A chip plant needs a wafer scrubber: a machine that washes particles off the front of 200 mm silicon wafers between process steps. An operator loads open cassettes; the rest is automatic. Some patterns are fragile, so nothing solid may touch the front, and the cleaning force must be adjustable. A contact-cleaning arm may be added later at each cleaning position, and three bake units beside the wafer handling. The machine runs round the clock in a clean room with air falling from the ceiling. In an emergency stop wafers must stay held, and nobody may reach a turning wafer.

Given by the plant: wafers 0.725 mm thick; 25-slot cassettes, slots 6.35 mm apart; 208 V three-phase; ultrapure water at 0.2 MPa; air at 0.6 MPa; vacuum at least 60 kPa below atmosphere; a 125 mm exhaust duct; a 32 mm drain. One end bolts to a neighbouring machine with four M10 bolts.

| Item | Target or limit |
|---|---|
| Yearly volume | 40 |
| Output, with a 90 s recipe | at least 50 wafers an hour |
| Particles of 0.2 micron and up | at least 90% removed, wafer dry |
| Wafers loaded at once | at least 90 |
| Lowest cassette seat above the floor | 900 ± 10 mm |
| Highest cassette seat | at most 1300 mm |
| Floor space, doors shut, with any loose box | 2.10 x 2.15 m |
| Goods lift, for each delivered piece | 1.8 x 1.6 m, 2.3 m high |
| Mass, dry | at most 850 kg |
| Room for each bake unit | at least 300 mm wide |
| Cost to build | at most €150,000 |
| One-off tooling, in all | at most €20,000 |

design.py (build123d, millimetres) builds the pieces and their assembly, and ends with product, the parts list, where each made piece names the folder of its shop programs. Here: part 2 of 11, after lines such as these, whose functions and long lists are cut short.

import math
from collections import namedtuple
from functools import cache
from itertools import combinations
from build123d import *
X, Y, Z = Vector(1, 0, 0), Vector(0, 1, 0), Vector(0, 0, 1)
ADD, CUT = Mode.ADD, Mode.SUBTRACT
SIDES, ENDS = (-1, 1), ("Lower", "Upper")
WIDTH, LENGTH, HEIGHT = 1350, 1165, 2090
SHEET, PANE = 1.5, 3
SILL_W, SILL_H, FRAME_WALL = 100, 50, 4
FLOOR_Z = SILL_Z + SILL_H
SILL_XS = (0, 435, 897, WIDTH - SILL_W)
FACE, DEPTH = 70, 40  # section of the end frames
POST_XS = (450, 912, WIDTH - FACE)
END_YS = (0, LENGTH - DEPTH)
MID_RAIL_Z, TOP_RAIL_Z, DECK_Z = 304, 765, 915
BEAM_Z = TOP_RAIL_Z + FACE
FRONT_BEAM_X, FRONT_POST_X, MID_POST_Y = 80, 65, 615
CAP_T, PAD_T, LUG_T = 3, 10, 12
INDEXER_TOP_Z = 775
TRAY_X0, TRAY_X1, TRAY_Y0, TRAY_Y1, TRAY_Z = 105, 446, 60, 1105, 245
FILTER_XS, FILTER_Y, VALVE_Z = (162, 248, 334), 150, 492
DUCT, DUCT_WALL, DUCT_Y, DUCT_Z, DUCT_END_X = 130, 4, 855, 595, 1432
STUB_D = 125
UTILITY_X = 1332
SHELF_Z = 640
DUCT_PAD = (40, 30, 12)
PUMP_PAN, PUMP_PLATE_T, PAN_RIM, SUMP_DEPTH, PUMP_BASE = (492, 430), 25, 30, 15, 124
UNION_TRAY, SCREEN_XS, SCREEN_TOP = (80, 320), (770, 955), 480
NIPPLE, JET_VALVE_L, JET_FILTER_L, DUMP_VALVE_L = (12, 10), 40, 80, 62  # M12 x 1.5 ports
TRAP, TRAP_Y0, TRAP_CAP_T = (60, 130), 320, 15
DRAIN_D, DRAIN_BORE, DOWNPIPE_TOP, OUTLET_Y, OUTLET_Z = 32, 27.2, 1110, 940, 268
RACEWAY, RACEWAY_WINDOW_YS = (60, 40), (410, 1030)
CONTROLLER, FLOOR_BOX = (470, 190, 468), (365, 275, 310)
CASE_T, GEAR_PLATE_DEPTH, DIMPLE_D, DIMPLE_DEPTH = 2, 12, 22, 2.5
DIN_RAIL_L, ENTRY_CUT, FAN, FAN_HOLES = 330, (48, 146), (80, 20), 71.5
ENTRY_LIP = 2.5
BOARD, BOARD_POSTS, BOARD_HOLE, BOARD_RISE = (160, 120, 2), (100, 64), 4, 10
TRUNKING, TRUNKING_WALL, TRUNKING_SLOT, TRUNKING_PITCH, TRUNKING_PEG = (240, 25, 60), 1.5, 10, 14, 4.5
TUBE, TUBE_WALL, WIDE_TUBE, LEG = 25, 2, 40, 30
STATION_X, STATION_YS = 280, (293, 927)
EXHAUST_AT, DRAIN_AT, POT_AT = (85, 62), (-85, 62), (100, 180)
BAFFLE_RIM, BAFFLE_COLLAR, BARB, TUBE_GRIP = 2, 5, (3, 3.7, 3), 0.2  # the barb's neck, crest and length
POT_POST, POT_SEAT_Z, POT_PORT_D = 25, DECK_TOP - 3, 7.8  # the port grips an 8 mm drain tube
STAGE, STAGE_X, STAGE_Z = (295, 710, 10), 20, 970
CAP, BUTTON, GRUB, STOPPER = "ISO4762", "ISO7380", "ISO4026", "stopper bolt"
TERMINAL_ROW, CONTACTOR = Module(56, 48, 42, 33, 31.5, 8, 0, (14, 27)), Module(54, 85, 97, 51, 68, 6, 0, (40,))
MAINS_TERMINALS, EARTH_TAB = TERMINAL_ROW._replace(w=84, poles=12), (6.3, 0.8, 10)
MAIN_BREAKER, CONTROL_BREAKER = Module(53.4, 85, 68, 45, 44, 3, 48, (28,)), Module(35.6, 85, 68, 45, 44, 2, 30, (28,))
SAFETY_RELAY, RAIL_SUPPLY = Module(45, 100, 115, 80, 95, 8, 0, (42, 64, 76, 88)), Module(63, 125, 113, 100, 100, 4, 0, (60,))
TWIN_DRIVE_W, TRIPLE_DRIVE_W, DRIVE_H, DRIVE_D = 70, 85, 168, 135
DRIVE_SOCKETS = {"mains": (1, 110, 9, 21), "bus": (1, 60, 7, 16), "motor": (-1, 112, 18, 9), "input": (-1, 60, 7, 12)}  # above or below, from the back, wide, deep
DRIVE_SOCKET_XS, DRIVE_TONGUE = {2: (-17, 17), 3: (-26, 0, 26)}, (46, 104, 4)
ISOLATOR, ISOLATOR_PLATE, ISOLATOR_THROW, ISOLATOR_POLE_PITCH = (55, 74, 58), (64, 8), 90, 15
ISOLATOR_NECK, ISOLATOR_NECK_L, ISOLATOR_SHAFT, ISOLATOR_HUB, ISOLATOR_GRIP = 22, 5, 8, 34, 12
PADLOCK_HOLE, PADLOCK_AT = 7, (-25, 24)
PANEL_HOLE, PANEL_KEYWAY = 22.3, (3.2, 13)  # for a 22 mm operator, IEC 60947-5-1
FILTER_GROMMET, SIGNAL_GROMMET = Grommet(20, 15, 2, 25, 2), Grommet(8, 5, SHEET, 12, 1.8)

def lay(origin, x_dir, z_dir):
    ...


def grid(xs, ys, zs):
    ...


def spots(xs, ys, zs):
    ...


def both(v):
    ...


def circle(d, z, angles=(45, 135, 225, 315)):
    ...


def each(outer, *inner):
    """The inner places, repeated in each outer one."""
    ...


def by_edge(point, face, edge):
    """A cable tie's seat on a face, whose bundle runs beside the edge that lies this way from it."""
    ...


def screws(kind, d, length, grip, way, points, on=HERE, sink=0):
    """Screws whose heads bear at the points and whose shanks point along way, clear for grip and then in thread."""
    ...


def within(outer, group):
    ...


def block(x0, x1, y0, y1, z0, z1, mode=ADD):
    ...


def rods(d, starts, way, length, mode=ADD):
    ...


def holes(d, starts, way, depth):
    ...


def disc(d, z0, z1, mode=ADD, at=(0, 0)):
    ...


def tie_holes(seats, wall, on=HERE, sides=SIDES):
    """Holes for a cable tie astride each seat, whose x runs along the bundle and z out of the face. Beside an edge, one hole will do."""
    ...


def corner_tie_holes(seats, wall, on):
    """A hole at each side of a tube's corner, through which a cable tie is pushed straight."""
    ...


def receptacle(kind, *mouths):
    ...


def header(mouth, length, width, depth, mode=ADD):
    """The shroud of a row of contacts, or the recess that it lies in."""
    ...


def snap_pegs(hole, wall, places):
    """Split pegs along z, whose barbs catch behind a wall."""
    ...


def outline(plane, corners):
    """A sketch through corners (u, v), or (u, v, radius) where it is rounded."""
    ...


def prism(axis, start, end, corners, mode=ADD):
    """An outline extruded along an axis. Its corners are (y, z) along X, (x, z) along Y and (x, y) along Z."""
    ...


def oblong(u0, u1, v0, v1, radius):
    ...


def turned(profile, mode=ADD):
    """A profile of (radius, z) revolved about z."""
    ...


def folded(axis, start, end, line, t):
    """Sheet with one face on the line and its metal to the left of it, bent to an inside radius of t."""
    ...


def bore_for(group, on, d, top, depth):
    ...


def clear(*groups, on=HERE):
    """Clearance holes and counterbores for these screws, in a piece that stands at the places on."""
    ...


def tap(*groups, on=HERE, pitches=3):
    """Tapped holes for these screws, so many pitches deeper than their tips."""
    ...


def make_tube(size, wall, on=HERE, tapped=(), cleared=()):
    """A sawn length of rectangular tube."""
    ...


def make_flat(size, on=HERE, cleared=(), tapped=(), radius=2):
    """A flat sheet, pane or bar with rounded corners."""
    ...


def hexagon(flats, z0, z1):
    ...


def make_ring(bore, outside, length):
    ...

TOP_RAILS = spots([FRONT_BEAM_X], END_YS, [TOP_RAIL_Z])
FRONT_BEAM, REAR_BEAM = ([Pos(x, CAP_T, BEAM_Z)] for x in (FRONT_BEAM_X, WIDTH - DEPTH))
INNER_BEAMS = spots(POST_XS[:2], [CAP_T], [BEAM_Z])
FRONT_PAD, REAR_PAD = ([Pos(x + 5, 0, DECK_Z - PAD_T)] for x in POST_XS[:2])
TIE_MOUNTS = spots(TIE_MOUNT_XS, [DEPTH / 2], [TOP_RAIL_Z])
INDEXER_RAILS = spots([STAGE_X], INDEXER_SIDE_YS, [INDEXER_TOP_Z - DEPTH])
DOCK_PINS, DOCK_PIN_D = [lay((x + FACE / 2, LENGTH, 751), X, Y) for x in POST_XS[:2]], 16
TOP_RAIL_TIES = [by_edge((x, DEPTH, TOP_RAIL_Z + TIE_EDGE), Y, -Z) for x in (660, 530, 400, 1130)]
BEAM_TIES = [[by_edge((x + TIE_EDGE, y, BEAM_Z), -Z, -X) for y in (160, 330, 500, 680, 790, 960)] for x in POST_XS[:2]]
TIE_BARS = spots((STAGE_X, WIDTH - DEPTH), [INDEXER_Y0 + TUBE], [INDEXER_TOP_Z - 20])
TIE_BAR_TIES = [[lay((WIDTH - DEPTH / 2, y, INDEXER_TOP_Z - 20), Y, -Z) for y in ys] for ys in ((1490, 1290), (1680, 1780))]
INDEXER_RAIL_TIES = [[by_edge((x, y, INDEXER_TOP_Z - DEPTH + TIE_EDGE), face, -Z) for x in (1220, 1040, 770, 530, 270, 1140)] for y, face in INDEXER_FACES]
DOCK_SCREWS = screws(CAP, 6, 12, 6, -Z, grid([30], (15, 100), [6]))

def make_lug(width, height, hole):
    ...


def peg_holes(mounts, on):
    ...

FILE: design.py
def make_top_rail():
    with BuildPart() as rail:
        add(make_tube((WIDTH - FRONT_BEAM_X, DEPTH, FACE), FRAME_WALL, TOP_RAILS, [within(MANIFOLD, MANIFOLD_SCREWS)]))
        peg_holes(TIE_MOUNTS, TOP_RAILS[0])
        corner_tie_holes(TOP_RAIL_TIES, FRAME_WALL, TOP_RAILS[0])
    return rail.part


def make_rail_cap():
    return make_flat((CAP_T, DEPTH - 2 * FRAME_WALL, FACE - 2 * FRAME_WALL))


def make_upper_front_lug():
    return make_lug(34, 58, (13, 25))


def make_upper_rear_lug():
    return make_lug(60, 58, (26, 25))


def make_front_beam():
    return make_tube((DEPTH, LENGTH - 2 * CAP_T, DECK_Z - BEAM_Z), FRAME_WALL, FRONT_BEAM, [within(STATIONS, DECK_SCREWS), HOOD_LEG_SCREWS])


def make_rear_beam():
    return make_tube((DEPTH, LENGTH - 2 * CAP_T, DECK_Z - BEAM_Z), FRAME_WALL, REAR_BEAM, [TOWER_SCREWS])


def make_outer_beam_cap():
    return make_flat((DEPTH, CAP_T, DECK_Z - BEAM_Z))


def make_inner_beam():
    with BuildPart() as beam:
        add(make_tube((FACE, LENGTH - 2 * CAP_T, FACE), FRAME_WALL, INNER_BEAMS, [REAR_RACEWAY_SCREWS]))
        bore_for(TOWER_SCREWS, INNER_BEAMS, 9, -TUBE_WALL - PAD_T, FRAME_WALL)  # room under the rear pad for the tower screws' tips
        corner_tie_holes(BEAM_TIES[0], FRAME_WALL, INNER_BEAMS[0])
    return beam.part


def make_inner_beam_cap():
    return make_flat((FACE, CAP_T, FACE))


def make_front_pad():
    return make_flat((FACE - 10, LENGTH, PAD_T), FRONT_PAD, tapped=[within(STATIONS, DECK_SCREWS), LANE_SCREWS], radius=0)


def make_rear_pad():
    return make_flat((FACE - 10, LENGTH, PAD_T), REAR_PAD, tapped=[TOWER_SCREWS, LANE_SCREWS], radius=0)


def make_indexer_post():
    return make_tube((DEPTH, DEPTH, INDEXER_TOP_Z - DEPTH - FLOOR_Z), FRAME_WALL)


def make_indexer_corner_post():
    return make_tube((120, DEPTH, INDEXER_TOP_Z - DEPTH - FLOOR_Z), FRAME_WALL)


def make_indexer_rail():
    with BuildPart() as rail:
        add(make_tube((WIDTH - STAGE_X, TUBE, DEPTH), FRAME_WALL, INDEXER_RAILS, [RUNNER_SCREWS]))
        holes(DOCK_PIN_D, [(INDEXER_RAILS[0].inverse() * pin).position for pin in DOCK_PINS], Y, TUBE / 2)
        for seats, place in zip(INDEXER_RAIL_TIES, INDEXER_RAILS):
            corner_tie_holes(seats, FRAME_WALL, place)
    return rail.part


def make_indexer_tie():
    with BuildPart() as bar:
        add(make_tube((DEPTH, INDEXER_SPAN, 20), TUBE_WALL))
        tie_holes(sum(TIE_BAR_TIES, []), TUBE_WALL, TIE_BARS[1:])
    return bar.part


def make_dock_plate():
    return make_flat((60, 115, 6), cleared=[DOCK_SCREWS])


# ---- Water, air and exhaust in the base

FILTERS = spots(FILTER_XS, [FILTER_Y], [VALVE_Z])
STRUT = [Pos(747, 32, MID_RAIL_Z + FACE)]
DUCT_STANDS = [Pos(x + SILL_W / 2, DUCT_Y, FLOOR_Z) * Rot(0, 0, 90) for x in SILL_XS[1:3]]
PAN_X, PAN_Y, PAN_TOP = 470, 370, FLOOR_Z + PUMP_PLATE_T
PUMP_PLATE = [Pos(PAN_X, PAN_Y, FLOOR_Z)]
UNION_TRAY_AT, SPILL_Y, SPILL_Z = [Pos(UTILITY_X - 2 - UNION_TRAY[0], 720, FLOOR_Z)], 750, PAN_TOP - 8
PUMPS = spots((630, 810), [550], [PAN_TOP])
JET_VALVES = each(PUMPS, lay((0, 52, 190), -X, Y))
JET_FILTERS = each(JET_VALVES, Pos(0, 0, JET_VALVE_L))
MANIFOLD = [Pos(775, DEPTH / 2, BEAM_Z)]
SHELF_BOX = [Pos(745, 95, SHELF_Z + 2)]  # clear of the robot's lift when that has pressed the near shock absorber home
UNIONS = [lay(p, Y, X) for p in grid([UTILITY_X], (760, 880, 1000), (225, 310))]
REGULATOR = [lay((UTILITY_X, 795, 463), Y, X)]
AIR_OUTLET = Pos(12, 12, 0) * Rot(0, 180, 0)
DUMP_VALVE = each(REGULATOR, AIR_OUTLET)
RISERS = spots([STATION_X + EXHAUST_AT[0]], [y + EXHAUST_AT[1] for y in STATION_YS], [DUCT_Z + DUCT / 2 - DUCT_WALL])
HEADER_X, HEADER_Y0, HEADER_Y1 = STATION_X + EXHAUST_AT[0] - DUCT / 2, 300, 1045
DUCT_Z0 = DUCT_Z - DUCT / 2
CROSS_DUCT = [Pos(HEADER_X + DUCT, DUCT_Y - DUCT / 2, DUCT_Z0)]
DUCT_STAND_H = DUCT_Z0 - FLOOR_Z - DUCT_PAD[2]
DUCT_PAD_SEAT = [Pos(-DUCT_PAD[0] / 2, -16 - DUCT_PAD[1] / 2, DUCT_STAND_H)]
PANEL_Y, TRAY_FLOOR = FILTER_Y + 70, FLOOR_Z + SHEET
FILTER_LINE_Z = TRAY_FLOOR + 30
FILTER_GROMMETS = [lay((x, PANEL_Y, FILTER_LINE_Z), X, Y) for x in FILTER_XS]
RINSE_VALVE = [lay((260, PANEL_Y, 400), -X, Y)]
RINSE_OUTLETS = spots([9 * k - 31.5 for k in range(8)], [0], [76])
LEAK_SENSOR = [lay((385, PANEL_Y, TRAY_FLOOR), -X, Y)]
PAN_SENSOR = [lay((900, PAN_Y + PAN_RIM, PAN_TOP - SUMP_DEPTH), -X, Y)]
TRAP_X, TRAP_Y1, TRAP_TOP = STATION_X + DRAIN_AT[0], TRAY_Y1 - SHEET - TRAP_CAP_T, TRAY_FLOOR + TRAP[1]
DRAIN_TRAP = [Pos(TRAP_X - TRAP[0] / 2, TRAP_Y0, TRAY_FLOOR)]
TRAP_CAPS = [lay((TRAP_X, y, TRAY_FLOOR + TRAP[1] / 2), way.cross(-Z), way) for y, way in ((TRAP_Y0, -Y), (TRAP_Y1, Y))]
DOWNPIPE_Z = TRAY_FLOOR + 30
DOWNPIPES = spots([TRAP_X], [y + DRAIN_AT[1] for y in STATION_YS], [DOWNPIPE_Z])
OUTLET_X = TRAP_X + TRAP[0] / 2 - DUCT_WALL
STANDPIPE, STANDPIPE_TOP = [Pos(TRAP_X, 425, DOWNPIPE_Z)], TRAP_TOP + 10
TRICKLE_PORTS = each(STANDPIPE, *spots([0], (-7, 0, 7), [TRAP_TOP - DOWNPIPE_Z]))
POT_PORTS, DUMP_PORTS, MIST_PORT = (spots([TRAP_X], ys, [TRAP_TOP]) for ys in ((500, 1060), (622, 660), [560]))
MIST_DRAIN, DIP, DRAIN_TUBE, DUMP_TUBE = (HEADER_X + DUCT / 2, MIST_PORT[0].position.Y, DUCT_Z0), TRAP_TOP - DOWNPIPE_Z, 8, 4

# Sockets, ports and cable ties' seats
JET_SWITCH, DUMP_SOCKET = lay((74, 0, JET_VALVE_L / 2), Y, X), lay((0, 38, 60), X, Z)
SUPPLY_TERMINALS, SUPPLY_PITCH = lay((105, -6, 28), X, -Y), 7.5
MANIFOLD_SOCKET, MANIFOLD_INLET = lay((40, 48, -5), X, -Z), lay((116, 70, 12), X, Y)
MANIFOLD_OUTLETS = [[lay((12 + 19 * k, 70, z), X, Y) for z in (7.5, 15.5)] for k in range(6)]
SHELF_TIES = {"travel": lay((725, 200, SHELF_Z), X, -Z), "robot": lay((870, 295, SHELF_Z), Y, -Z), "pumps": lay((705, 295, SHELF_Z + 2), Y, Z)}
SCREEN_TIES = [*(lay((x, PAN_Y + PAN_RIM - 2, SCREEN_TOP - 20), X, -Y) for x in (800, 915)), lay((880, PAN_Y + PAN_RIM, SCREEN_TOP - 70), Z, Y)]
STRUT_TIES = [by_edge((-38, 0, z), Y, -X) for z in (110, 88, 66)]
DUCT_STAND_TIES = {"air": lay((-25, -2, 313), X, -Y), "wet": lay((-25, -2, 268), X, -Y), "vacuum": lay((25, 0, 280), Z, Y)}
TRAY_TIE = by_edge((TRAY_X1, 180, TRAY_Z - 3), X, Z)

TRAY_SCREWS = screws(BUTTON, 5, 10, SHEET, -X, [(TRAY_X0 + SHEET, y, TRAY_Z - 15) for y in (TRAY_Y0 + 15, TRAY_Y1 - 15)])
VALVE_SCREWS = screws(BUTTON, 4, 10, 2, Z, grid(both(18), [0], [-2]))
STAND_SCREWS = screws(CAP, 5, 10, 2, -Z, grid(both(25), [-16], [2]))
DUCT_SCREWS = screws(CAP, 5, 10, 2, Z, [(0, -16, DUCT_STAND_H - 2)])
SHELF_SCREWS = screws(BUTTON, 4, 5, 2, -Z, grid(both(25), [-16], [SHELF_Z + 2 - MID_RAIL_Z - FACE]))
SHELF_SIDE_SCREWS = screws(BUTTON, 5, 10, 2, X, [(POST_XS[1] - 2, 22, SHELF_Z + 16)])
SHELF_BOX_SCREWS = screws(BUTTON, 4, 5, 2, -Z, grid([65], (-8, 78), [2]))
PUMP_PLATE_SCREWS = screws(CAP, 6, 20, 14, -Z, [(PAN_RIM / 2, 60, 14), (PUMP_PAN[0] - PAN_RIM / 2, 320, 14)], PUMP_PLATE, PUMP_PLATE_T - 14)
SCREEN_SCREWS = screws(BUTTON, 4, 12, 2, -Z, grid((SCREEN_XS[0] + 20, SCREEN_XS[1] - 20), [PAN_Y + 12], [PAN_TOP + 2]))
UNION_TRAY_SCREWS = screws(BUTTON, 4, 12, 2, -X, grid([UNION_TRAY[0] + 2], (7, UNION_TRAY[1] - 7), [12]), UNION_TRAY_AT)
PUMP_SCREWS = screws(CAP, 6, 20, 6, -Z, circle(140, 6, (45, 225)))
MANIFOLD_SCREWS = screws(CAP, 4, 10, 3, -Z, grid((15, 105), [0], [3]))
UTILITY_SCREWS = screws(BUTTON, 5, 10, 2, -Y, grid([UTILITY_X - 13], [MID_POST_Y + DEPTH + 2], (200, 500)))
UTILITY_POST_SCREW = screws(BUTTON, 5, 10, 2, Y, [(UTILITY_X - 13, END_YS[1] - 2, 350)])
REGULATOR_SCREWS = screws(BUTTON, 4, 10, 2, Z, grid([0], both(35), [-2]))
RINSE_VALVE_SCREWS = screws(BUTTON, 4, 6, 4, -Z, grid(both(48), [0], [4]))
LEAK_SENSOR_SCREW = screws(BUTTON, 4, 6, 4, -Z, [(0, 42, 4)])
TRAP_SCREW = screws(BUTTON, 4, 10, SHEET, -Z, [(0, 0, TRAP_CAP_T + SHEET)])


def make_leak_tray():
    with BuildPart() as tray:
        folded(Y, TRAY_Y0 + SHEET, TRAY_Y1 - SHEET, [(TRAY_X0, TRAY_Z), (TRAY_X0, FLOOR_Z), (TRAY_X1, FLOOR_Z), (TRAY_X1, TRAY_Z)], SHEET)
        tie_holes([TRAY_TIE], SHEET, sides=[-1])
        clear(TRAY_SCREWS)
    return tray.part


def make_tray_end():
    """It is welded on all round, so that the tray holds water."""
    with BuildPart() as end:
        prism(Y, 0, SHEET, [(TRAY_X0, TRAY_Z), (TRAY_X0, FLOOR_Z, 2 * SHEET), (TRAY_X1, FLOOR_Z, 2 * SHEET), (TRAY_X1, TRAY_Z)])
        clear(within(TRAP_CAPS[1:], TRAP_SCREW), on=[Pos(0, TRAY_Y1 - SHEET, 0)])
    return end.part


def make_valve_panel():
    with BuildPart() as panel:
        folded(X, TRAY_X0 + 15, TRAY_X1 - 40, [(PANEL_Y - 30, TRAY_FLOOR), (PANEL_Y, TRAY_FLOOR), (PANEL_Y, VALVE_Z), (FILTER_Y - 35, VALVE_Z), (FILTER_Y - 35, VALVE_Z - 14)], 2)
        holes(13, [p.position for p in FILTERS], -Z, 2)
        holes(FILTER_GROMMET.hole, [p.position for p in FILTER_GROMMETS], -Y, 2)
        clear(within(FILTERS, VALVE_SCREWS))
        tap(within(RINSE_VALVE, RINSE_VALVE_SCREWS), within(LEAK_SENSOR, LEAK_SENSOR_SCREW))
    return panel.part


def make_rinse_valve():
    """Two air-operated valves on one inlet; each feeds the four nozzles of a station."""
    with BuildPart() as valve:
        prism(Z, 0, 4, oblong(-56, 56, -18, 18, 4))
        prism(Z, 4, 66, oblong(-39, 39, -18, 18, 3))
        rods(32, grid(both(19), [18], [34]), Y, 34)
        rods(14, [(12, -18, 52)], -Y, 12)
        rods(8, [p.position for p in RINSE_OUTLETS], -Z, 10)
        clear(RINSE_VALVE_SCREWS)
    return valve.part


def make_leak_sensor():
    with BuildPart() as sensor:
        prism(X, -13, 13, [(0.5, 0), (50, 0), (50, 4), (24, 4), (24, 30, 4), (0.5, 30)])
        clear(LEAK_SENSOR_SCREW)
    return sensor.part


def make_drain_trap():
    """Every pipe and tube that comes in ends 60 below its outlet, so that standing water seals them all from the drain."""
    with BuildPart() as trap:
        with Locations(DRAIN_TRAP):
            add(make_tube((TRAP[0], TRAP_Y1 - TRAP_Y0, TRAP[1]), DUCT_WALL))
        holes(DRAIN_D + 0.2, [(TRAP_X, p.position.Y, TRAP_TOP) for p in DOWNPIPES + STANDPIPE], -Z, DUCT_WALL)
        holes(DUMP_TUBE - TUBE_GRIP, [p.position for p in DUMP_PORTS], -Z, DUCT_WALL)
        holes(POT_PORT_D, [p.position for p in POT_PORTS + MIST_PORT], -Z, DUCT_WALL)
        holes(DRAIN_D + 0.2, [(OUTLET_X, OUTLET_Y, OUTLET_Z)], X, DUCT_WALL)
    return trap.part


def make_trap_cap():
    with BuildPart() as cap:
        prism(Z, 0, TRAP_CAP_T, oblong(*both(TRAP[0] / 2), *both(TRAP[1] / 2), 6))
        tap(TRAP_SCREW)
    return cap.part


def make_downpipe():
    """It rises through its station's deck, and the cup's drain spigot slides in it."""
    return make_ring(DRAIN_BORE, DRAIN_D, DOWNPIPE_TOP - DOWNPIPE_Z)


def make_standpipe():
    """The pure water valves trickle into its open mouth, through air."""
    return make_ring(DRAIN_BORE, DRAIN_D, STANDPIPE_TOP - DOWNPIPE_Z)


def make_drain_outlet():
    return make_ring(DRAIN_BORE, DRAIN_D, WIDTH + 10 - OUTLET_X)  # takes a 32 mm solvent-weld socket


def make_capsule_filter():
    """It hangs by its outlet from the valve above it."""
    with BuildPart() as capsule:
        turned([(0, -235), (7, -235), (7, -200), (40, -195, 14), (40, -110), (42, -110), (42, -92, 10), (10, -86), (10, -62), (6, -60), (6, 12), (0, 12)])
        hexagon(19, -224, -208)
        rods(12, [(-26, -8, -92)], Z, 50)
        rods(16, [(-26, -8, -62)], Z, 14)
        rods(10, [(-26, -8, -72)], -Y, 24)
    return capsule.part


def make_water_valve():
    with BuildPart() as valve:
        prism(Z, 0, 32, oblong(-24, 24, -22, 22, 4))
        turned([(0, 32), (20, 32), (20, 58, 4), (8, 58), (8, 74, 2), (0, 74)])
        rods(18, [(0, -44, 18)], Y, 88)
        disc(12, 0, 12, CUT)
        tap(VALVE_SCREWS)
    return valve.part


def make_stand(height, ties, sides, tapped=(), cleared=()):
    with BuildPart() as stand:
        folded(X, -40, 40, [(-28, 0), (0, 0), (0, height), (-28, height)], 2)
        tie_holes(ties, 2, sides=sides)
        clear(STAND_SCREWS, *cleared)
        tap(*tapped)
    return stand.part


def make_shelf():
    with BuildPart() as shelf:
        folded(Y, 6, 320, [(690, SHELF_Z), (POST_XS[1], SHELF_Z), (POST_XS[1], SHELF_Z + 28)], 2)
        tie_holes(SHELF_TIES.values(), 2)
        clear(within(STRUT, SHELF_SCREWS), SHELF_SIDE_SCREWS)
        tap(within(SHELF_BOX, SHELF_BOX_SCREWS))
    return shelf.part


def make_power_supply():
    with BuildPart() as supply:
        block(0, 130, -16, 86, 0, 2)
        prism(Y, 0, 70, [(0, 2), (130, 2), (130, 85, 3), (0, 85, 3)])
        header(SUPPLY_TERMINALS, 5 * SUPPLY_PITCH + 2, 14, 6)
        clear(SHELF_BOX_SCREWS)
    return supply.part


def make_jet_pump():
    """The regulator on its air inlet sets this station's jet pressure, and the damper on its head bridges each reversal."""
    with BuildPart() as pump:
        prism(Z, 0, 6, oblong(*both(PUMP_BASE / 2), *both(PUMP_BASE / 2), 8))
        turned([(0, 6), (52, 6), (52, 130, 6), (22, 130), (22, 165), (30, 165), (30, 215, 3), (9, 215), (9, 225), (28, 225, 12), (28, 290, 12), (0, 290)])
        rods(18, [(0, -52, 190)], Y, 104)
        prism(Z, 66, 98, oblong(-16, 16, -80, -44, 3))
        disc(22, 98, 124, at=(0, -66))
        holes(NIPPLE[0], [(0, 52, 190)], -Y, NIPPLE[1] + 1)
        clear(PUMP_SCREWS)
    return pump.part


def make_jet_valve():
    """It screws into the pump's outlet. Without pilot air it shuts the pump off and lets the jet hose down through the port below."""
    d, length = NIPPLE
    with BuildPart() as valve:
        disc(d, -length, 0)
        prism(Z, 0, JET_VALVE_L, oblong(-16, 16, -16, 16, 2))
        for size, start, way, reach in ((20, 16, Y, 12), (50, 28, Y, 40), (22, 16, X, 50)):
            rods(size, [start * way + JET_VALVE_L / 2 * Z], way, reach)
        receptacle("M8", JET_SWITCH)
        disc(d, JET_VALVE_L - length - 1, JET_VALVE_L, CUT)
    return valve.part


def make_jet_filter():
    """The last thing that the jet's water passes before its hose."""
    d, length = NIPPLE
    with BuildPart() as housing:
        turned([(0, -length), (d / 2, -length), (d / 2, 10), (15, 10, 4), (15, JET_FILTER_L - 14, 4), (0, JET_FILTER_L - 14)])
        hexagon(19, 0, 10)
        hexagon(17, JET_FILTER_L - 14, JET_FILTER_L)
    return housing.part


def make_dump_valve():
    """It screws into the regulator's outlet. Without current it shuts the supply and vents the manifold through its silencer."""
    d, length = NIPPLE
    with BuildPart() as valve:
        disc(d, -length, 12)
        prism(Z, 12, DUMP_VALVE_L, oblong(-15, 15, -15, 15, 2))
        prism(Y, 15, 50, oblong(-11, 11, 22, 52, 2))
        rods(16, [(-15, 0, 37)], -X, 35)
        receptacle("M8", DUMP_SOCKET)
    return valve.part


def make_valve_manifold():
    with BuildPart() as manifold:
        block(0, 120, -10, 70, 0, 3)
        block(0, 120, 25, 70, 3, 20)
        for k in range(6):
            block(4 + 19 * k, 20 + 19 * k, 28, 68, 20, 66)
            rods(9, [(12 + 19 * k, 28, 50)], -Y, 10)
        header(MANIFOLD_SOCKET, 39, 12.5, 5)  # D-sub 15
        clear(MANIFOLD_SCREWS)
    return manifold.part


def make_exhaust_header():
    """The risers blow on its floor, where the mist falls out of the slowed air and drains to the trap."""
    with BuildPart() as header:
        add(make_tube((DUCT, HEADER_Y1 - HEADER_Y0, DUCT), DUCT_WALL))
        holes(60.2, [(DUCT / 2, p.position.Y - HEADER_Y0, DUCT) for p in RISERS], -Z, DUCT_WALL)
        holes(110, [(DUCT, DUCT_Y - HEADER_Y0, DUCT / 2)], -X, DUCT_WALL)
        holes(POT_PORT_D, [(DUCT / 2, MIST_DRAIN[1] - HEADER_Y0, 0)], Z, DUCT_WALL)
    return header.part


def make_duct_end():
    with BuildPart() as end:
        prism(Z, 0, DUCT_WALL, oblong(*both(DUCT / 2), *both(DUCT / 2), 6))
        disc(STUB_D - 2 * DUCT_WALL, 0, DUCT_WALL, CUT)
    return end.part


def make_exhaust_stub():
    r = STUB_D / 2  # takes a 125 mm duct
    with BuildPart() as stub:
        turned([(r - DUCT_WALL, 0), (r + 4, 0), (r + 4, 18, 2), (r, 18), (r, 70, 1), (r - DUCT_WALL, 70)])
    return stub.part


def make_utility_plate():
    y0 = MID_POST_Y + DEPTH
    with BuildPart() as plate:
        folded(Z, FLOOR_Z, 522, [(UTILITY_X - 24, y0), (UTILITY_X, y0), (UTILITY_X, END_YS[1]), (UTILITY_X - 24, END_YS[1])], 2)
        holes(20.5, [p.position for p in UNIONS], -X, 2)
        holes(48, [REGULATOR[0].position], -X, 2)
        holes(DRAIN_D + 0.5, [(UTILITY_X, OUTLET_Y, OUTLET_Z)], -X, 2)
        clear(UTILITY_SCREWS, UTILITY_POST_SCREW, UNION_TRAY_SCREWS, within(REGULATOR, REGULATOR_SCREWS))
    return plate.part


def make_bulkhead_union():
    with BuildPart() as union:
        disc(20, -30, 0)
        hexagon(27, 0, 10)
        disc(18, 10, 92)
        hexagon(28, 26, 58)
        hexagon(24, 72, 90)
        rods(9, [(0, 0, 42)], Y, 26)
        block(-6, 6, 24, 30, 30, 76)
        disc(6, -30, 92, CUT)
    return union.part

def make_air_regulator():
    with BuildPart() as regulator:
        prism(Z, 0, 78, oblong(-35, 35, -48, 48, 5))
        disc(42, 78, 92)
        block(-37, -35, -25, 12, 45, 62)
        holes(NIPPLE[0], [AIR_OUTLET.position], Z, NIPPLE[1] + 1)
        tap(REGULATOR_SCREWS)
    return regulator.part


def make_hose_coupling():
    with BuildPart() as coupling:
        hexagon(19, 0, 16)
        disc(15, 16, 42)
    return coupling.part


def make_umbilical_plug():
    with BuildPart() as plug:
        prism(X, -50, 20, oblong(-40, 40, 0, 72, 10))
        prism(X, 20, 45, oblong(-34, 34, 14, 58, 5))
    return plug.part


def make_pump_plate():
    """A pan of 1.9 litres under the pumps, their valves and filters. The pumps stand on islands, and no screw passes through the wet floor."""
    (length, width), floor = PUMP_PAN, PUMP_PLATE_T - SUMP_DEPTH
    with BuildPart() as pan:
        prism(Z, 0, PUMP_PLATE_T, oblong(0, length, 0, width, 6))
        prism(Z, floor, PUMP_PLATE_T, oblong(PAN_RIM, length - PAN_RIM, PAN_RIM, width - PAN_RIM, 12), CUT)
        for x, y, _ in ((PUMP_PLATE[0].inverse() * pump).position for pump in PUMPS):
            prism(Z, floor, PUMP_PLATE_T, oblong(*(x + k for k in both(PUMP_BASE / 2)), *(y + k for k in both(PUMP_BASE / 2)), 8))
        holes(POT_PORT_D, [(length, SPILL_Y - PAN_Y, SPILL_Z - 2 - FLOOR_Z)], -X, PAN_RIM)
        clear(PUMP_PLATE_SCREWS, on=PUMP_PLATE)
        tap(within(PUMPS, PUMP_SCREWS), SCREEN_SCREWS, on=PUMP_PLATE)
    return pan.part


def make_splash_screen():
    """It stands between the pumps and the controller's vents, and carries the pan's leak sensor."""
    with BuildPart() as screen:
        folded(X, *SCREEN_XS, [(PAN_Y + 2, PAN_TOP), (PAN_Y + PAN_RIM, PAN_TOP), (PAN_Y + PAN_RIM, SCREEN_TOP)], 2)
        tie_holes(SCREEN_TIES, 2)
        clear(SCREEN_SCREWS)
        tap(within(PAN_SENSOR, LEAK_SENSOR_SCREW))
    return screen.part


def make_union_tray():
    """It lies under the water inlets and drains into the pumps' pan."""
    (width, length), drain = UNION_TRAY, (0, SPILL_Y - UNION_TRAY_AT[0].position.Y, SPILL_Z - FLOOR_Z)
    with BuildPart() as tray:
        prism(Z, 0, PUMP_PLATE_T, oblong(0, width, 0, length, 2))
        prism(Z, drain[2] - 4.5, PUMP_PLATE_T, oblong(10, width - 3, 14, length - 14, 10), CUT)
        holes(POT_PORT_D, [drain], X, 10)
        tap(UNION_TRAY_SCREWS, on=UNION_TRAY_AT)
    return tray.part


def make_duct_stand():
    return make_stand(DUCT_STAND_H, DUCT_STAND_TIES.values(), SIDES, cleared=[DUCT_SCREWS])


def make_duct_pad():
    return make_flat(DUCT_PAD, DUCT_PAD_SEAT, tapped=[DUCT_SCREWS], radius=0)


def make_cross_duct():
    return make_tube((DUCT_END_X - HEADER_X - DUCT, DUCT, DUCT), DUCT_WALL)


def make_header_cap():
    return make_flat((DUCT, DUCT_WALL, DUCT), radius=6)


def make_exhaust_riser():
    return make_ring(52, 60, 454)


def make_shelf_strut():
    return make_stand(SHELF_Z - MID_RAIL_Z - FACE, STRUT_TIES, [-1], tapped=[SHELF_SCREWS])


# ---- Controllers: one in its cradle in the base, one lifted out on the floor

CONTROLLER_AT = [Pos(964, 62, FLOOR_Z + 2)]
FLOOR_BOX_AT = [Pos(1362, 1417, 0) * Rot(0, 0, -19)]
CASES = {CONTROLLER: CONTROLLER_AT[0], FLOOR_BOX: FLOOR_BOX_AT[0]}
CRADLE_RAIL = each(CONTROLLER_AT, Pos(0, -6, 160))
CRADLE_L, CRADLE_H, CRADLE_LIP, CHEEK_Z = 496, 185, 24, 8
CRADLE_CHEEK, CRADLE_TAB_XS = each(CONTROLLER_AT, Pos(0, -6, CHEEK_Z)), (290, 382)
COUPLINGS = [lay((1748, 690, 9.5), X, -Y), lay((1735, 760, 9.5), X, Y)]
PLUGS = [Pos(2100, 1020, 0), Pos(2060, 800, 0) * Rot(0, 0, 30)]
INLET = [Pos(WIDTH - SILL_W / 2, 1725, FLOOR_Z)]
DIMPLES = [(42, 308), (413, 447), (401, 306), (415, 270)]
LAMPS = [lay((CONTROLLER[0] + 3, y, 444), Y, X) for y in (30, 68, 140)]
SOCKETS = [lay(p, Y, X) for p in grid([CONTROLLER[0] + 3], (70, 155), (45, 85))]
PORTS = [lay((CONTROLLER[0] + 3, y, 350), Y, X) for y in (42, 118)]
ISOLATOR_SEAT = lay((414, CONTROLLER[1], 160), -X, Y)  # in the far wall, where the case stands out of the frame
ISOLATOR_AT = each(CONTROLLER_AT, ISOLATOR_SEAT)
FRONT_RACEWAY, FRONT_RACEWAY_L = [Pos(FRONT_POST_X + DEPTH, TRAY_Y0, 752)], TRAY_Y1 - TRAY_Y0
REAR_RACEWAY, REAR_RACEWAY_L = [Pos(POST_XS[1] + FACE, 45, 722)], LENGTH - 90
RACEWAY_HANGER_YS = (300, 1000)
FRONT_RACEWAY_TIES = [lay((100, 50, SHEET), X, Z), *(lay((RACEWAY[0] / 2, y, SHEET), Y, Z) for y in (160, 310, 410, 540, 670, 800, 944))]
REAR_RACEWAY_TIES = [[lay((x, y, SHEET), Y, Z) for y in (475, 675, 875)] for x in (18, 42)]
ARCH_TIE = lay((RACEWAY[0] / 2, 102, 0), X, -Z)


def on_plate(size, x, z):
    """A place on a case's gear plate, with z pointing away from it and y up."""
    return lay((x, size[1] - CASE_T - GEAR_PLATE_DEPTH, z), X, -Y)


def in_cases(places):
    return [CASES[size] * place for size, place in places.items()]


def on_rail(size, *modules):
    """The places of modules that stand side by side about the middle of a case's rail."""
    start = -sum(m.w for m in modules) / 2
    return [CASES[size] * DIN_RAILS[size] * Pos(start + sum(m.w for m in modules[:k]) + module.w / 2, 0, 2) for k, module in enumerate(modules)]


DIN_RAILS = {CONTROLLER: on_plate(CONTROLLER, 208, 114), FLOOR_BOX: on_plate(FLOOR_BOX, 183, 94)}
BOARDS = {CONTROLLER: on_plate(CONTROLLER, 145, 350), FLOOR_BOX: on_plate(FLOOR_BOX, 125, 238)}
TWIN_DRIVES = {CONTROLLER: on_plate(CONTROLLER, 280, 330), FLOOR_BOX: lay((CASE_T, 58, 175), Y, X)}
TRIPLE_DRIVE = {CONTROLLER: on_plate(CONTROLLER, 378, 330)}
ENTRIES = {CONTROLLER: lay((0, 95, 358), -Y, -X), FLOOR_BOX: lay((0, 172, 258), Z, -X)}
FANS = {CONTROLLER: lay((CASE_T, 95, 90), Y, X), FLOOR_BOX: lay((CASE_T, 155, 160), Y, X)}
EARTH_STUDS = {CONTROLLER: lay((0, 135, 180), Y, X), FLOOR_BOX: lay((0, 170, 50), Y, X)}
COVER_TABS = {size: lay((x, 24, size[2] - SHEET), X, -Z) for size, x in zip(CASES, (70, 200))}
FRONT_TABS = {size: lay((size[0] + 3 - CASE_T, 36, 24), Y, -X) for size in CASES}
MAINS_ROW, MAIN_BREAKER_AT, CONTROL_BREAKER_AT, CONTACTOR_AT, RELAY_AT, LOAD_ROW = on_rail(
    CONTROLLER, MAINS_TERMINALS, MAIN_BREAKER, CONTROL_BREAKER, CONTACTOR, SAFETY_RELAY, TERMINAL_ROW)
BOX_MAINS_ROW, BOX_BREAKER_AT, BOX_SUPPLY_AT, BOX_LOAD_ROW = on_rail(FLOOR_BOX, TERMINAL_ROW, CONTROL_BREAKER, RAIL_SUPPLY, TERMINAL_ROW)
BOARD_SUPPORTS = spots(both(BOARD_POSTS[0] / 2), both(BOARD_POSTS[1] / 2), [0])
ENTRY_BORES = {  # one for each harness: its place in the grommet, and its size
    CONTROLLER: {"Indexer supply": (12, 59, 16), "Shelf": (12, 35, 14), "Travel": (12, 11, 8), "Stations": (10, -49, 24),
                 "Mains": (-12, 59, 12), "Robot": (-12, 11, 17), "Wet side": (-14, -30, 11), "Frame earth": (-14, -61, 4)},
    FLOOR_BOX: {"Indexer supply": (8, -60, 16), "Feed": (8, -36, 8), "Near stages": (8, -12, 13), "Far stages": (8, 12, 14), "Picker": (8, 36, 15)},
}
TRUNKINGS = [on_plate(CONTROLLER, 253, z) for z in (26.5, 200.5)]
TRUNKING_PEGS = [lay((x, 0, 0), X, -Z) for x in (-91, 7, 91)]
PLATE_TIES = {**{name: on_plate(CONTROLLER, x, z) * Rot(0, 0, 90) for name, x, z in (
                  ("mains", 54, 244), ("shelf", 84, 244), ("indexer", 110, 244), ("low signals", 234, 262), ("high signals", 234, 376), ("low riser", 325.5, 262), ("high riser", 325.5, 390))},
              "fan": TRUNKINGS[1] * Pos(-TRUNKING[0] / 2 - 14, 0, 0),
              **{f"top {k + 1}": on_plate(CONTROLLER, x, 440) for k, x in enumerate((100, 200, 270, 410))}}
INLET_GLANDS = [lay((x, -54, 20), X, -Y) for x in (20, -20)]
BOARD_PLUGS = {
    **{f"sensor {k + 1}": (12.5 * k - 68.75, 53) for k in range(12)},
    **{f"motor {k + 1}": (22 * k - 33, -53) for k in range(4)},
    **{f"bus {k + 1}": (73, 30 - 15 * k) for k in range(5)},
    "valves": (-73, 28), "lamps": (-73, 7), "vacuum 1": (-73, -8), "vacuum 2": (-73, -23), "power": (-62, -51), "motor power": (72, -51), "panel": (47, -53), "fan": (60, -53),
}
BOARD_REFS = {name: f"J{k + 1}" for k, name in enumerate(("power", "fan", "motor power", "debug", *(f"sensor {n + 1}" for n in range(12)), "valves", "lamps", "vacuum 1", "vacuum 2",
                                                         *(f"motor {n + 1}" for n in range(4)), *(f"bus {n + 1}" for n in range(5)), "panel"))}

CRADLE_SCREWS = screws(BUTTON, 5, 10, 2, -Z, [(-12, 60, 0), (-12, 150, 0), (sum(CRADLE_TAB_XS) / 2, CONTROLLER[1] + 14, 0)], CONTROLLER_AT)
CASE_SCREWS = screws(BUTTON, 4, 5, 2, -Y, grid((120, 415), [CONTROLLER[1] + 2], [12]), CONTROLLER_AT)
CRADLE_CHEEK_SCREWS = screws(BUTTON, 4, 5, 2, Y, grid((60, 400), [0], [8]), CRADLE_CHEEK)
COVER_SCREWS = {CONTROLLER: screws(BUTTON, 4, 5, SHEET, Y, [(x, DIMPLE_DEPTH, z) for x, z in DIMPLES]),
                FLOOR_BOX: screws(BUTTON, 4, 5, SHEET, Y, [(FLOOR_BOX[0] - 12, 0, FLOOR_BOX[2] - 22), (14, 0, 30)])}
DIN_RAIL_SCREWS = screws(BUTTON, 4, 5, 1, -Z, grid(both(125), [0], [1]))
DRIVE_SCREWS = screws(BUTTON, 4, 6, 3, -Z, grid([0], both(DRIVE_H / 2 - 6), [3]))
FAN_SCREWS = screws(BUTTON, 4, 25, FAN[1], -Z, [(k, k, FAN[1]) for k in both(FAN_HOLES / 2)])
INLET_SCREWS = screws(CAP, 5, 10, 4, -Z, grid([0], both(52), [4]))
FRAME_EARTH_SCREW = screws(CAP, 5, 10, 0, -Z, [(SILL_XS[2] + SILL_W / 2, 320, FLOOR_Z)])
INDEXER_EARTH_SCREW = screws(CAP, 5, 10, 0, -Z, [(-24, -100, 0)], INLET)
FRONT_RACEWAY_SCREWS = screws(BUTTON, 5, 10, SHEET, -X, grid([SHEET], (15, FRONT_RACEWAY_L - 15), [RACEWAY[1] + 15]), FRONT_RACEWAY)
REAR_RACEWAY_SCREWS = screws(BUTTON, 5, 10, SHEET, -X, grid([POST_XS[1] + FACE + SHEET], RACEWAY_HANGER_YS, [BEAM_Z + 25]))


def lid_screws(size):
    return screws(BUTTON, 4, 5, SHEET, -Z, grid((50, size[0] - 50), [size[1] - 14], [size[2]]))


def front_screws(size):
    return screws(BUTTON, 4, 5, CASE_T, -Y, [(size[0] - 12, size[1], size[2] / 3)])


def case_fastening(group_for):
    """The same screws in both cases."""
    groups = [within([place], group_for(size)) for size, place in CASES.items()]
    return groups[0]._replace(places=groups[0].places + groups[1].places)


def make_cradle():
    """Its tabs are screwed to the sills beside the case, and the case is screwed to its far lips from outside."""
    far, (x0, x1) = CONTROLLER[1] + 2, CRADLE_TAB_XS
    with BuildPart() as cradle:
        folded(X, 0, CRADLE_L, [(-4, CRADLE_LIP), (-4, -2), (far - 8, -2)], 2)
        for start, end in ((0, x0 - 4), (x1 + 4, CRADLE_L)):
            folded(X, start, end, [(far - 8, -2), (far, -2), (far, CRADLE_LIP)], 2)
        block(x0, x1, far - 8, far + 24, -2, 0)
        block(-24, 0, 40, 170, -2, 0)
        clear(CRADLE_SCREWS, CASE_SCREWS, on=CONTROLLER_AT)
        tap(CRADLE_CHEEK_SCREWS, on=CONTROLLER_AT)
    return cradle.part


def make_cradle_cheek():
    """With it and the cover drawn out, the breakers and terminals face the opening under the frame's mid rail."""
    return make_flat((CRADLE_L, 2, CRADLE_H - CHEEK_Z), CRADLE_CHEEK, [CRADLE_CHEEK_SCREWS])


def make_cradle_rail():
    with BuildPart() as rail:
        folded(X, 0, CRADLE_L, [(-12, -24), (0, -24), (0, 24), (-12, 24)], 2)
        holes(6, grid((40, CRADLE_L - 40), [-2], [0]), Y, 2)
    return rail.part


def make_chassis(size):
    """The floor and far wall of a case."""
    length, width, height = size
    with BuildPart() as chassis:
        folded(X, 0, length, [(2, 0), (width, 0), (width, height - SHEET), (width - 24, height - SHEET)], CASE_T)
        tap(lid_screws(size))
        clear(front_screws(size))
        if size == CONTROLLER:
            tap(CASE_SCREWS, on=CONTROLLER_AT)
            holes(PANEL_HOLE, [ISOLATOR_SEAT.position], -Y, CASE_T)
            extrude(outline(Plane(ISOLATOR_SEAT), oblong(*both(PANEL_KEYWAY[0] / 2), 0, PANEL_KEYWAY[1], 0.4)), amount=-CASE_T, mode=CUT)
    return chassis.part


def make_case_cover(size, dimples=()):
    length, width, height = size
    with BuildPart() as cover:
        folded(X, 0, length, [(width, height), (0, height), (0, 0)], SHEET)
        for x, z in dimples:
            for y, mode in ((SHEET, ADD), (0, CUT)):
                with Locations(lay((x, y, z), X, Y)):
                    Cone(DIMPLE_D / 2, DIMPLE_D / 2 - DIMPLE_DEPTH, DIMPLE_DEPTH, align=(Align.CENTER, Align.CENTER, Align.MIN), mode=mode)
        clear(COVER_SCREWS[size], lid_screws(size))
    return cover.part


def case_flanges(size):
    """Where the near and far flanges of a case's ends lie: behind the cover's screws, and against the far wall."""
    return COVER_SCREWS[size].places[0].position.Y + SHEET, size[1] - CASE_T


def make_case_back(size, flange, vent_zs=()):
    near, far = case_flanges(size)
    entry, fan = ENTRIES[size], FANS[size]
    with BuildPart() as back:
        folded(Z, 5, size[2] - 7, [(24, far), (0, far), (0, near), (flange, near)], CASE_T)
        block(0, CASE_T, near + 6, far - 6, CASE_T, size[2] - 4)
        extrude(outline(Plane(entry), oblong(*both(ENTRY_CUT[0] / 2), *both(ENTRY_CUT[1] / 2), 4)), amount=-CASE_T, mode=CUT)
        for v in range(-32, 33, 8):
            half = round(math.sqrt(38**2 - v**2))
            extrude(outline(Plane(fan), oblong(-half, half, v - 2.5, v + 2.5, 2)), amount=-CASE_T, mode=CUT)
        for z in vent_zs:
            prism(X, 0, CASE_T, oblong(30, size[1] - 30, z - 2.5, z + 2.5, 2), CUT)
        holes(4, [EARTH_STUDS[size].position], X, CASE_T)
        tap(COVER_SCREWS[size], within([TWIN_DRIVES[size]], DRIVE_SCREWS), within([fan], FAN_SCREWS))
    return back.part


def make_gear_plate(size, drives=()):
    length, width, height = size
    wall, face = width - CASE_T, width - CASE_T - GEAR_PLATE_DEPTH
    with BuildPart() as plate:
        folded(Z, 14, height - 14, [(36, wall), (36, face), (length - 36, face), (length - 36, wall)], CASE_T)
        if size == CONTROLLER:
            x, y, z = ISOLATOR_SEAT.position
            prism(Y, face, wall, oblong(x - ISOLATOR[0] / 2 - 6, length, z - ISOLATOR[1] / 2 - 8, z + ISOLATOR[1] / 2 + 8, 4), CUT)
            holes(TRUNKING_PEG, [p.position for p in each(TRUNKINGS, *TRUNKING_PEGS)], Y, CASE_T)
            tie_holes(PLATE_TIES.values(), CASE_T)
        holes(BOARD_HOLE + 0.1, [p.position for p in each([BOARDS[size]], *BOARD_SUPPORTS)], Y, CASE_T)
        tap(within([DIN_RAILS[size]], DIN_RAIL_SCREWS), *(within([drive], DRIVE_SCREWS) for drive in drives))
    return plate.part


def case_front(size, flange):
    length, width, height = size
    near, far = case_flanges(size)
    folded(Z, 5, height - 7, [(length - flange, near), (length + 3, near), (length + 3, far), (length - 24, far)], CASE_T)
    block(length + 3 - CASE_T, length + 3, near + 6, far - 6, 1, height - 1)
    tap(COVER_SCREWS[size], front_screws(size))


def make_controller_front():
    with BuildPart() as front:
        case_front(CONTROLLER, 82)
        holes(12.2, [p.position for p in LAMPS], -X, CASE_T)
        holes(20.2, [p.position for p in SOCKETS], -X, CASE_T)
        for d, y, z in ((4, 18, 411), (4, 18, 230), (4, 112, 235), (7, 83, 262), (7, 161, 276)):
            holes(d, [(CONTROLLER[0] + 3, y, z)], -X, CASE_T)
        for x, y, z in (p.position for p in PORTS):
            prism(X, x - CASE_T, x, oblong(y - 7, y + 7, z - 20, z + 20, 2), CUT)
    return front.part


def make_floor_box_front():
    length, width, height = FLOOR_BOX
    with BuildPart() as front:
        case_front(FLOOR_BOX, 24)
        for z in (height - 28, height - 38, height - 48, height - 58):
            prism(X, length, length + 3, oblong(25, width - 25, z - 3, z + 3, 2), CUT)
        holes(9, grid([length], range(40, width - 30, 16), (height - 130, height - 190)), X, 3)
    return front.part


def make_panel_fitting(d, proud):
    """A lamp or socket whose two barbs snap in behind the panel."""
    with BuildPart() as fitting:
        turned([(0, -14), (d / 2, -14), (d / 2, 0), (d / 2 + 3, 0), (d / 2 + 3, 3), (d / 2 + 1, 3), (d / 2 + 1, proud, 2), (0, proud)])
        prism(X, -1.5, 1.5, [(-d / 2 - 0.6, -CASE_T), (d / 2 + 0.6, -CASE_T), (d / 2 - 0.4, -8), (0.4 - d / 2, -8)])
    return fitting.part


def make_data_port():
    with BuildPart() as port:
        prism(Z, 0, 3, oblong(-9, 9, -22, 22, 2))
        prism(Z, -10, 0, oblong(-6.9, 6.9, -19.9, 19.9, 2))
        prism(X, -3, 3, [(-20.5, -2), (20.5, -2), (19.5, -7), (-19.5, -7)])
    return port.part


def make_din_rail():
    side = [(13.5, 0), (13.5, 6.5), (17.5, 6.5), (17.5, 7.5), (12.5, 7.5), (12.5, 1)]
    with BuildPart() as rail:
        prism(X, *both(DIN_RAIL_L / 2), side + [(-y, z) for y, z in side[::-1]])
        clear(DIN_RAIL_SCREWS)
    return rail.part


def make_wiring_duct():
    length, width, high = TRUNKING
    with BuildPart() as duct:  # with its lid and rivets as one
        prism(X, *both(length / 2), oblong(*both(width / 2), 0, high, 1))
        block(*both(length / 2), *both(width / 2 - TRUNKING_WALL), TRUNKING_WALL, high - TRUNKING_WALL, CUT)
        with Locations((0, 0, high / 2 + 1)), GridLocations(TRUNKING_PITCH, 1, length // TRUNKING_PITCH, 1):
            Box(TRUNKING_SLOT, width, high - 10, mode=CUT)
        snap_pegs(TRUNKING_PEG, CASE_T, TRUNKING_PEGS)
    return duct.part


def pole(module, k, side, tier=0):
    """The mouth of a module's k-th terminal, above (1) or below (-1). Rail terminals and the relay have further tiers above."""
    return lay(((k + 0.5) * module.w / module.poles - module.w / 2, side * module.h / 2, module.tiers[tier]), X, side * Y)


def make_module(module):
    shoulder, front = module.shoulder + 5.5, module.d + 5.5
    side = [(17.6, 5.5), (17.6, 4.4), (14.5, 4.4), (14.5, 0), (module.h / 2, 0), (module.h / 2, shoulder, 2), (module.nose / 2, shoulder), (module.nose / 2, front, 1)]
    with BuildPart() as case:
        prism(X, *both(module.w / 2), side + [(-y, *rest) for y, *rest in side[::-1]])
        xs = [pole(module, k, 1).position.X for k in range(module.poles)]
        holes(min(0.6 * module.w / module.poles, 7), grid(xs, both((module.h + module.nose) / 4 - 0.5), [shoulder]), -Z, 6)
        for side, tiers in ((-1, module.tiers[:1]), (1, module.tiers)):
            holes(min(0.6 * module.w / module.poles, 6), grid(xs, [side * module.h / 2], tiers), -side * Y, 1)
        if module.lever:
            prism(X, *both(module.lever / 2), [(-6, front), (6, front), (11, front + 9, 1), (6, front + 10, 1)])
    return case.part


def isolator_pole(k, side):
    """The mouth of the isolator's k-th terminal, above (1) or below (-1)."""
    return lay(((k - 1) * ISOLATOR_POLE_PITCH, side * ISOLATOR[1] / 2, 12 - CASE_T - ISOLATOR[2]), X, side * Y)


def make_isolator():
    """The switch lies behind the wall, whose outer face is z = 0. Its keyed neck passes through, and the front plate screws on it."""
    (width, high, deep), (key, reach) = ISOLATOR, PANEL_KEYWAY
    back, xs = -CASE_T - deep, [isolator_pole(k, 1).position.X for k in range(3)]
    with BuildPart() as switch:
        prism(X, *both(width / 2), oblong(*both(high / 2), back, -CASE_T, 3))
        disc(ISOLATOR_NECK, -CASE_T, ISOLATOR_NECK_L)
        block(*both(key / 2 - 0.1), 0, reach - 0.4, -CASE_T, -0.2)
        disc(ISOLATOR_SHAFT + 0.1, -21, ISOLATOR_NECK_L, CUT)
        holes(7, grid(xs, both(high / 2 - 9), [back]), Z, 6)
    return switch.part


def make_isolator_plate():
    """The handle's nose runs in a gap of the collar, from the padlock hasp (off) to the gap's end (on)."""
    (size, t), hub, half, (x, z) = ISOLATOR_PLATE, ISOLATOR_HUB / 2, ISOLATOR_GRIP / 2, PADLOCK_AT
    with BuildPart() as plate:  # with its ring nut as one
        prism(Z, 0, t, oblong(*both(size / 2), *both(size / 2), 3))
        turned(oblong(hub + 0.5, hub + 4, t, t + 13, 0))
        block(-size, half, -half, size, t + 7, t + 13, CUT)
        prism(Y, -half - 5, -half, [(-size / 2, t), (-hub - 1, t), (-hub - 1, z + 8, 3), (-size / 2, z + 8, 3)])
        holes(PADLOCK_HOLE, [(x, 0, z)], -Y, 2 * ISOLATOR_GRIP)
        disc(ISOLATOR_NECK, 0, ISOLATOR_NECK_L + 1, CUT)
        disc(ISOLATOR_SHAFT + 0.1, 0, t, CUT)
    return plate.part


def make_isolator_handle():
    """It stands at off, where a padlock passes through its nose and the hasp."""
    t, hub, half, (x, z) = ISOLATOR_PLATE[1], ISOLATOR_HUB / 2, ISOLATOR_GRIP / 2, PADLOCK_AT
    nose = -ISOLATOR_PLATE[0] / 2
    with BuildPart() as handle:
        disc(ISOLATOR_SHAFT, -20, t + 1)
        disc(ISOLATOR_SHAFT + 4, ISOLATOR_NECK_L + 0.15, ISOLATOR_NECK_L + 0.95)
        disc(ISOLATOR_HUB, t + 0.05, t + 8)
        prism(Y, -half, half, [(nose, t + 8), (hub - 1, t + 8), (hub - 1, t + 28, 4), (nose, t + 26, 4)])
        holes(PADLOCK_HOLE, [(x, -half, z)], Y, ISOLATOR_GRIP)
    return handle.part


def drive_socket(kind, x):
    side, z, _, _ = DRIVE_SOCKETS[kind]
    return lay((x, side * (DRIVE_H / 2 - 13), z), X if kind == "motor" else Z, side * Y)


def drive_tie(x):
    reach, z, t = DRIVE_TONGUE
    return lay((x, 21 - DRIVE_H / 2 - reach, z + t), Y, Z)


def make_servo_drive(width, axes):
    """Its back lies on z = 0. Supply and bus plug in and out above. The motors plug in below, where their cables' screens are tied to its tongue."""
    half, high, (reach, tongue, t) = width / 2, DRIVE_H / 2 - 13, DRIVE_TONGUE
    with BuildPart() as drive:
        block(-half, half, *both(DRIVE_H / 2), 0, 3)
        prism(Y, -high, high, [(-half, 3), (half, 3), (half, DRIVE_D, 4), (-half, DRIVE_D, 4)])
        for x in range(-27, 28, 9):
            block(x - 3, x + 3, -high, high, 5, 36, CUT)
        block(8 - half, half - 8, 44, 60, DRIVE_D - 1, DRIVE_D, CUT)
        for k in range(axes):
            block(-10, 10, 10 - 32 * k, 32 - 32 * k, DRIVE_D - 6, DRIVE_D, CUT)
        for kind, (side, z, wide, deep) in DRIVE_SOCKETS.items():
            with Locations(*grid(DRIVE_SOCKET_XS[axes if side < 0 else 2], [side * high], [z])):
                Box(wide, 2, deep, mode=CUT)
        block(4 - half, half - 4, -high - reach, -high, tongue, tongue + t / 2)
        block(4 - half, half - 4, -high - reach, 16 - high - reach, tongue, tongue + t)
        holes(9, [DRIVE_SCREWS.places[0].position], Z, DRIVE_D)
        tie_holes(map(drive_tie, DRIVE_SOCKET_XS[axes]), t)
        clear(DRIVE_SCREWS)
    return drive.part


def make_fan():
    size, depth = FAN
    with BuildPart() as fan:  # frame and rotor as one
        prism(Z, 0, depth, oblong(*both(size / 2), *both(size / 2), 4))
        disc(size - 4, 0, depth, CUT)
        disc(32, 0, depth - 1)
        block(*both(size / 2), -2, 2, 0, 2.5)
        block(-2, 2, *both(size / 2), 0, 2.5)
        with Locations(*(Rot(0, 0, 360 * k / 7) * Pos(24, 0, 11) * Rot(40, 0, 0) for k in range(7))):
            Box(24, 20, 1.2)
        clear(FAN_SCREWS)
    return fan.part


def make_entry_grommet(size):
    """Its lip snaps in behind the case's back. Each bore grips one harness, and takes the pull off its plugs and terminals."""
    u, v = (side / 2 for side in ENTRY_CUT)
    with BuildPart() as grommet:
        for z0, z1, rim in ((0, 4, 5), (-CASE_T, 0, 0), (-4, -CASE_T, ENTRY_LIP)):
            prism(Z, z0, z1, oblong(*both(u + rim), *both(v + rim), 4 + rim))
        for x, y, d in ENTRY_BORES[size].values():
            disc(d, -4, 4, CUT, (x, y))
    return grommet.part


def make_earth_stud():
    with BuildPart() as stud:
        turned([(0, 0), (2, 0), (2, 11.5), (1.55, 12), (0, 12)])
    return stud.part


def make_earth_tab():
    width, t, high = EARTH_TAB
    with BuildPart() as tab:
        folded(X, *both(width / 2), [(-high, 0), (t / 2, 0), (t / 2, high)], t)
    return tab.part


def make_board_support():
    neck, top = BOARD_HOLE / 2 - 0.05, BOARD_RISE + BOARD[2]
    with BuildPart() as support:
        turned([(0, -CASE_T - 4), (1.3, -CASE_T - 4), (neck + 0.5, -CASE_T), (neck, -CASE_T), (neck, 0), (3.5, 0), (3.5, BOARD_RISE),
                (neck, BOARD_RISE), (neck, top), (neck + 0.45, top), (1.3, top + 4), (0, top + 4)])
        for z0, z1 in ((-CASE_T - 4, 2), (BOARD_RISE - 2, top + 4)):
            block(-0.6, 0.6, -4, 4, z0, z1, CUT)
    return support.part


def make_control_board():
    """A processor with four stepper stages, 24 V inputs and outputs, and two serial buses."""
    with BuildPart() as board:
        prism(Z, 0, BOARD[2], oblong(*both(BOARD[0] / 2), *both(BOARD[1] / 2), 0))
        holes(BOARD_HOLE, [p.position for p in BOARD_SUPPORTS], Z, BOARD[2])
    return board.part


def make_umbilical_socket():
    with BuildPart() as socket:
        prism(Z, 0, 4, oblong(-25, 25, -60, 60, 5))
        prism(X, -35, 35, [(-42, 0), (42, 0), (42, 76, 8), (-42, 76, 8)])
        for gland, d in zip(INLET_GLANDS, (24, 15)):  # M20 and M12 cable glands
            rods(d, [gland.position], Y, 12)
        clear(INLET_SCREWS)
    return socket.part
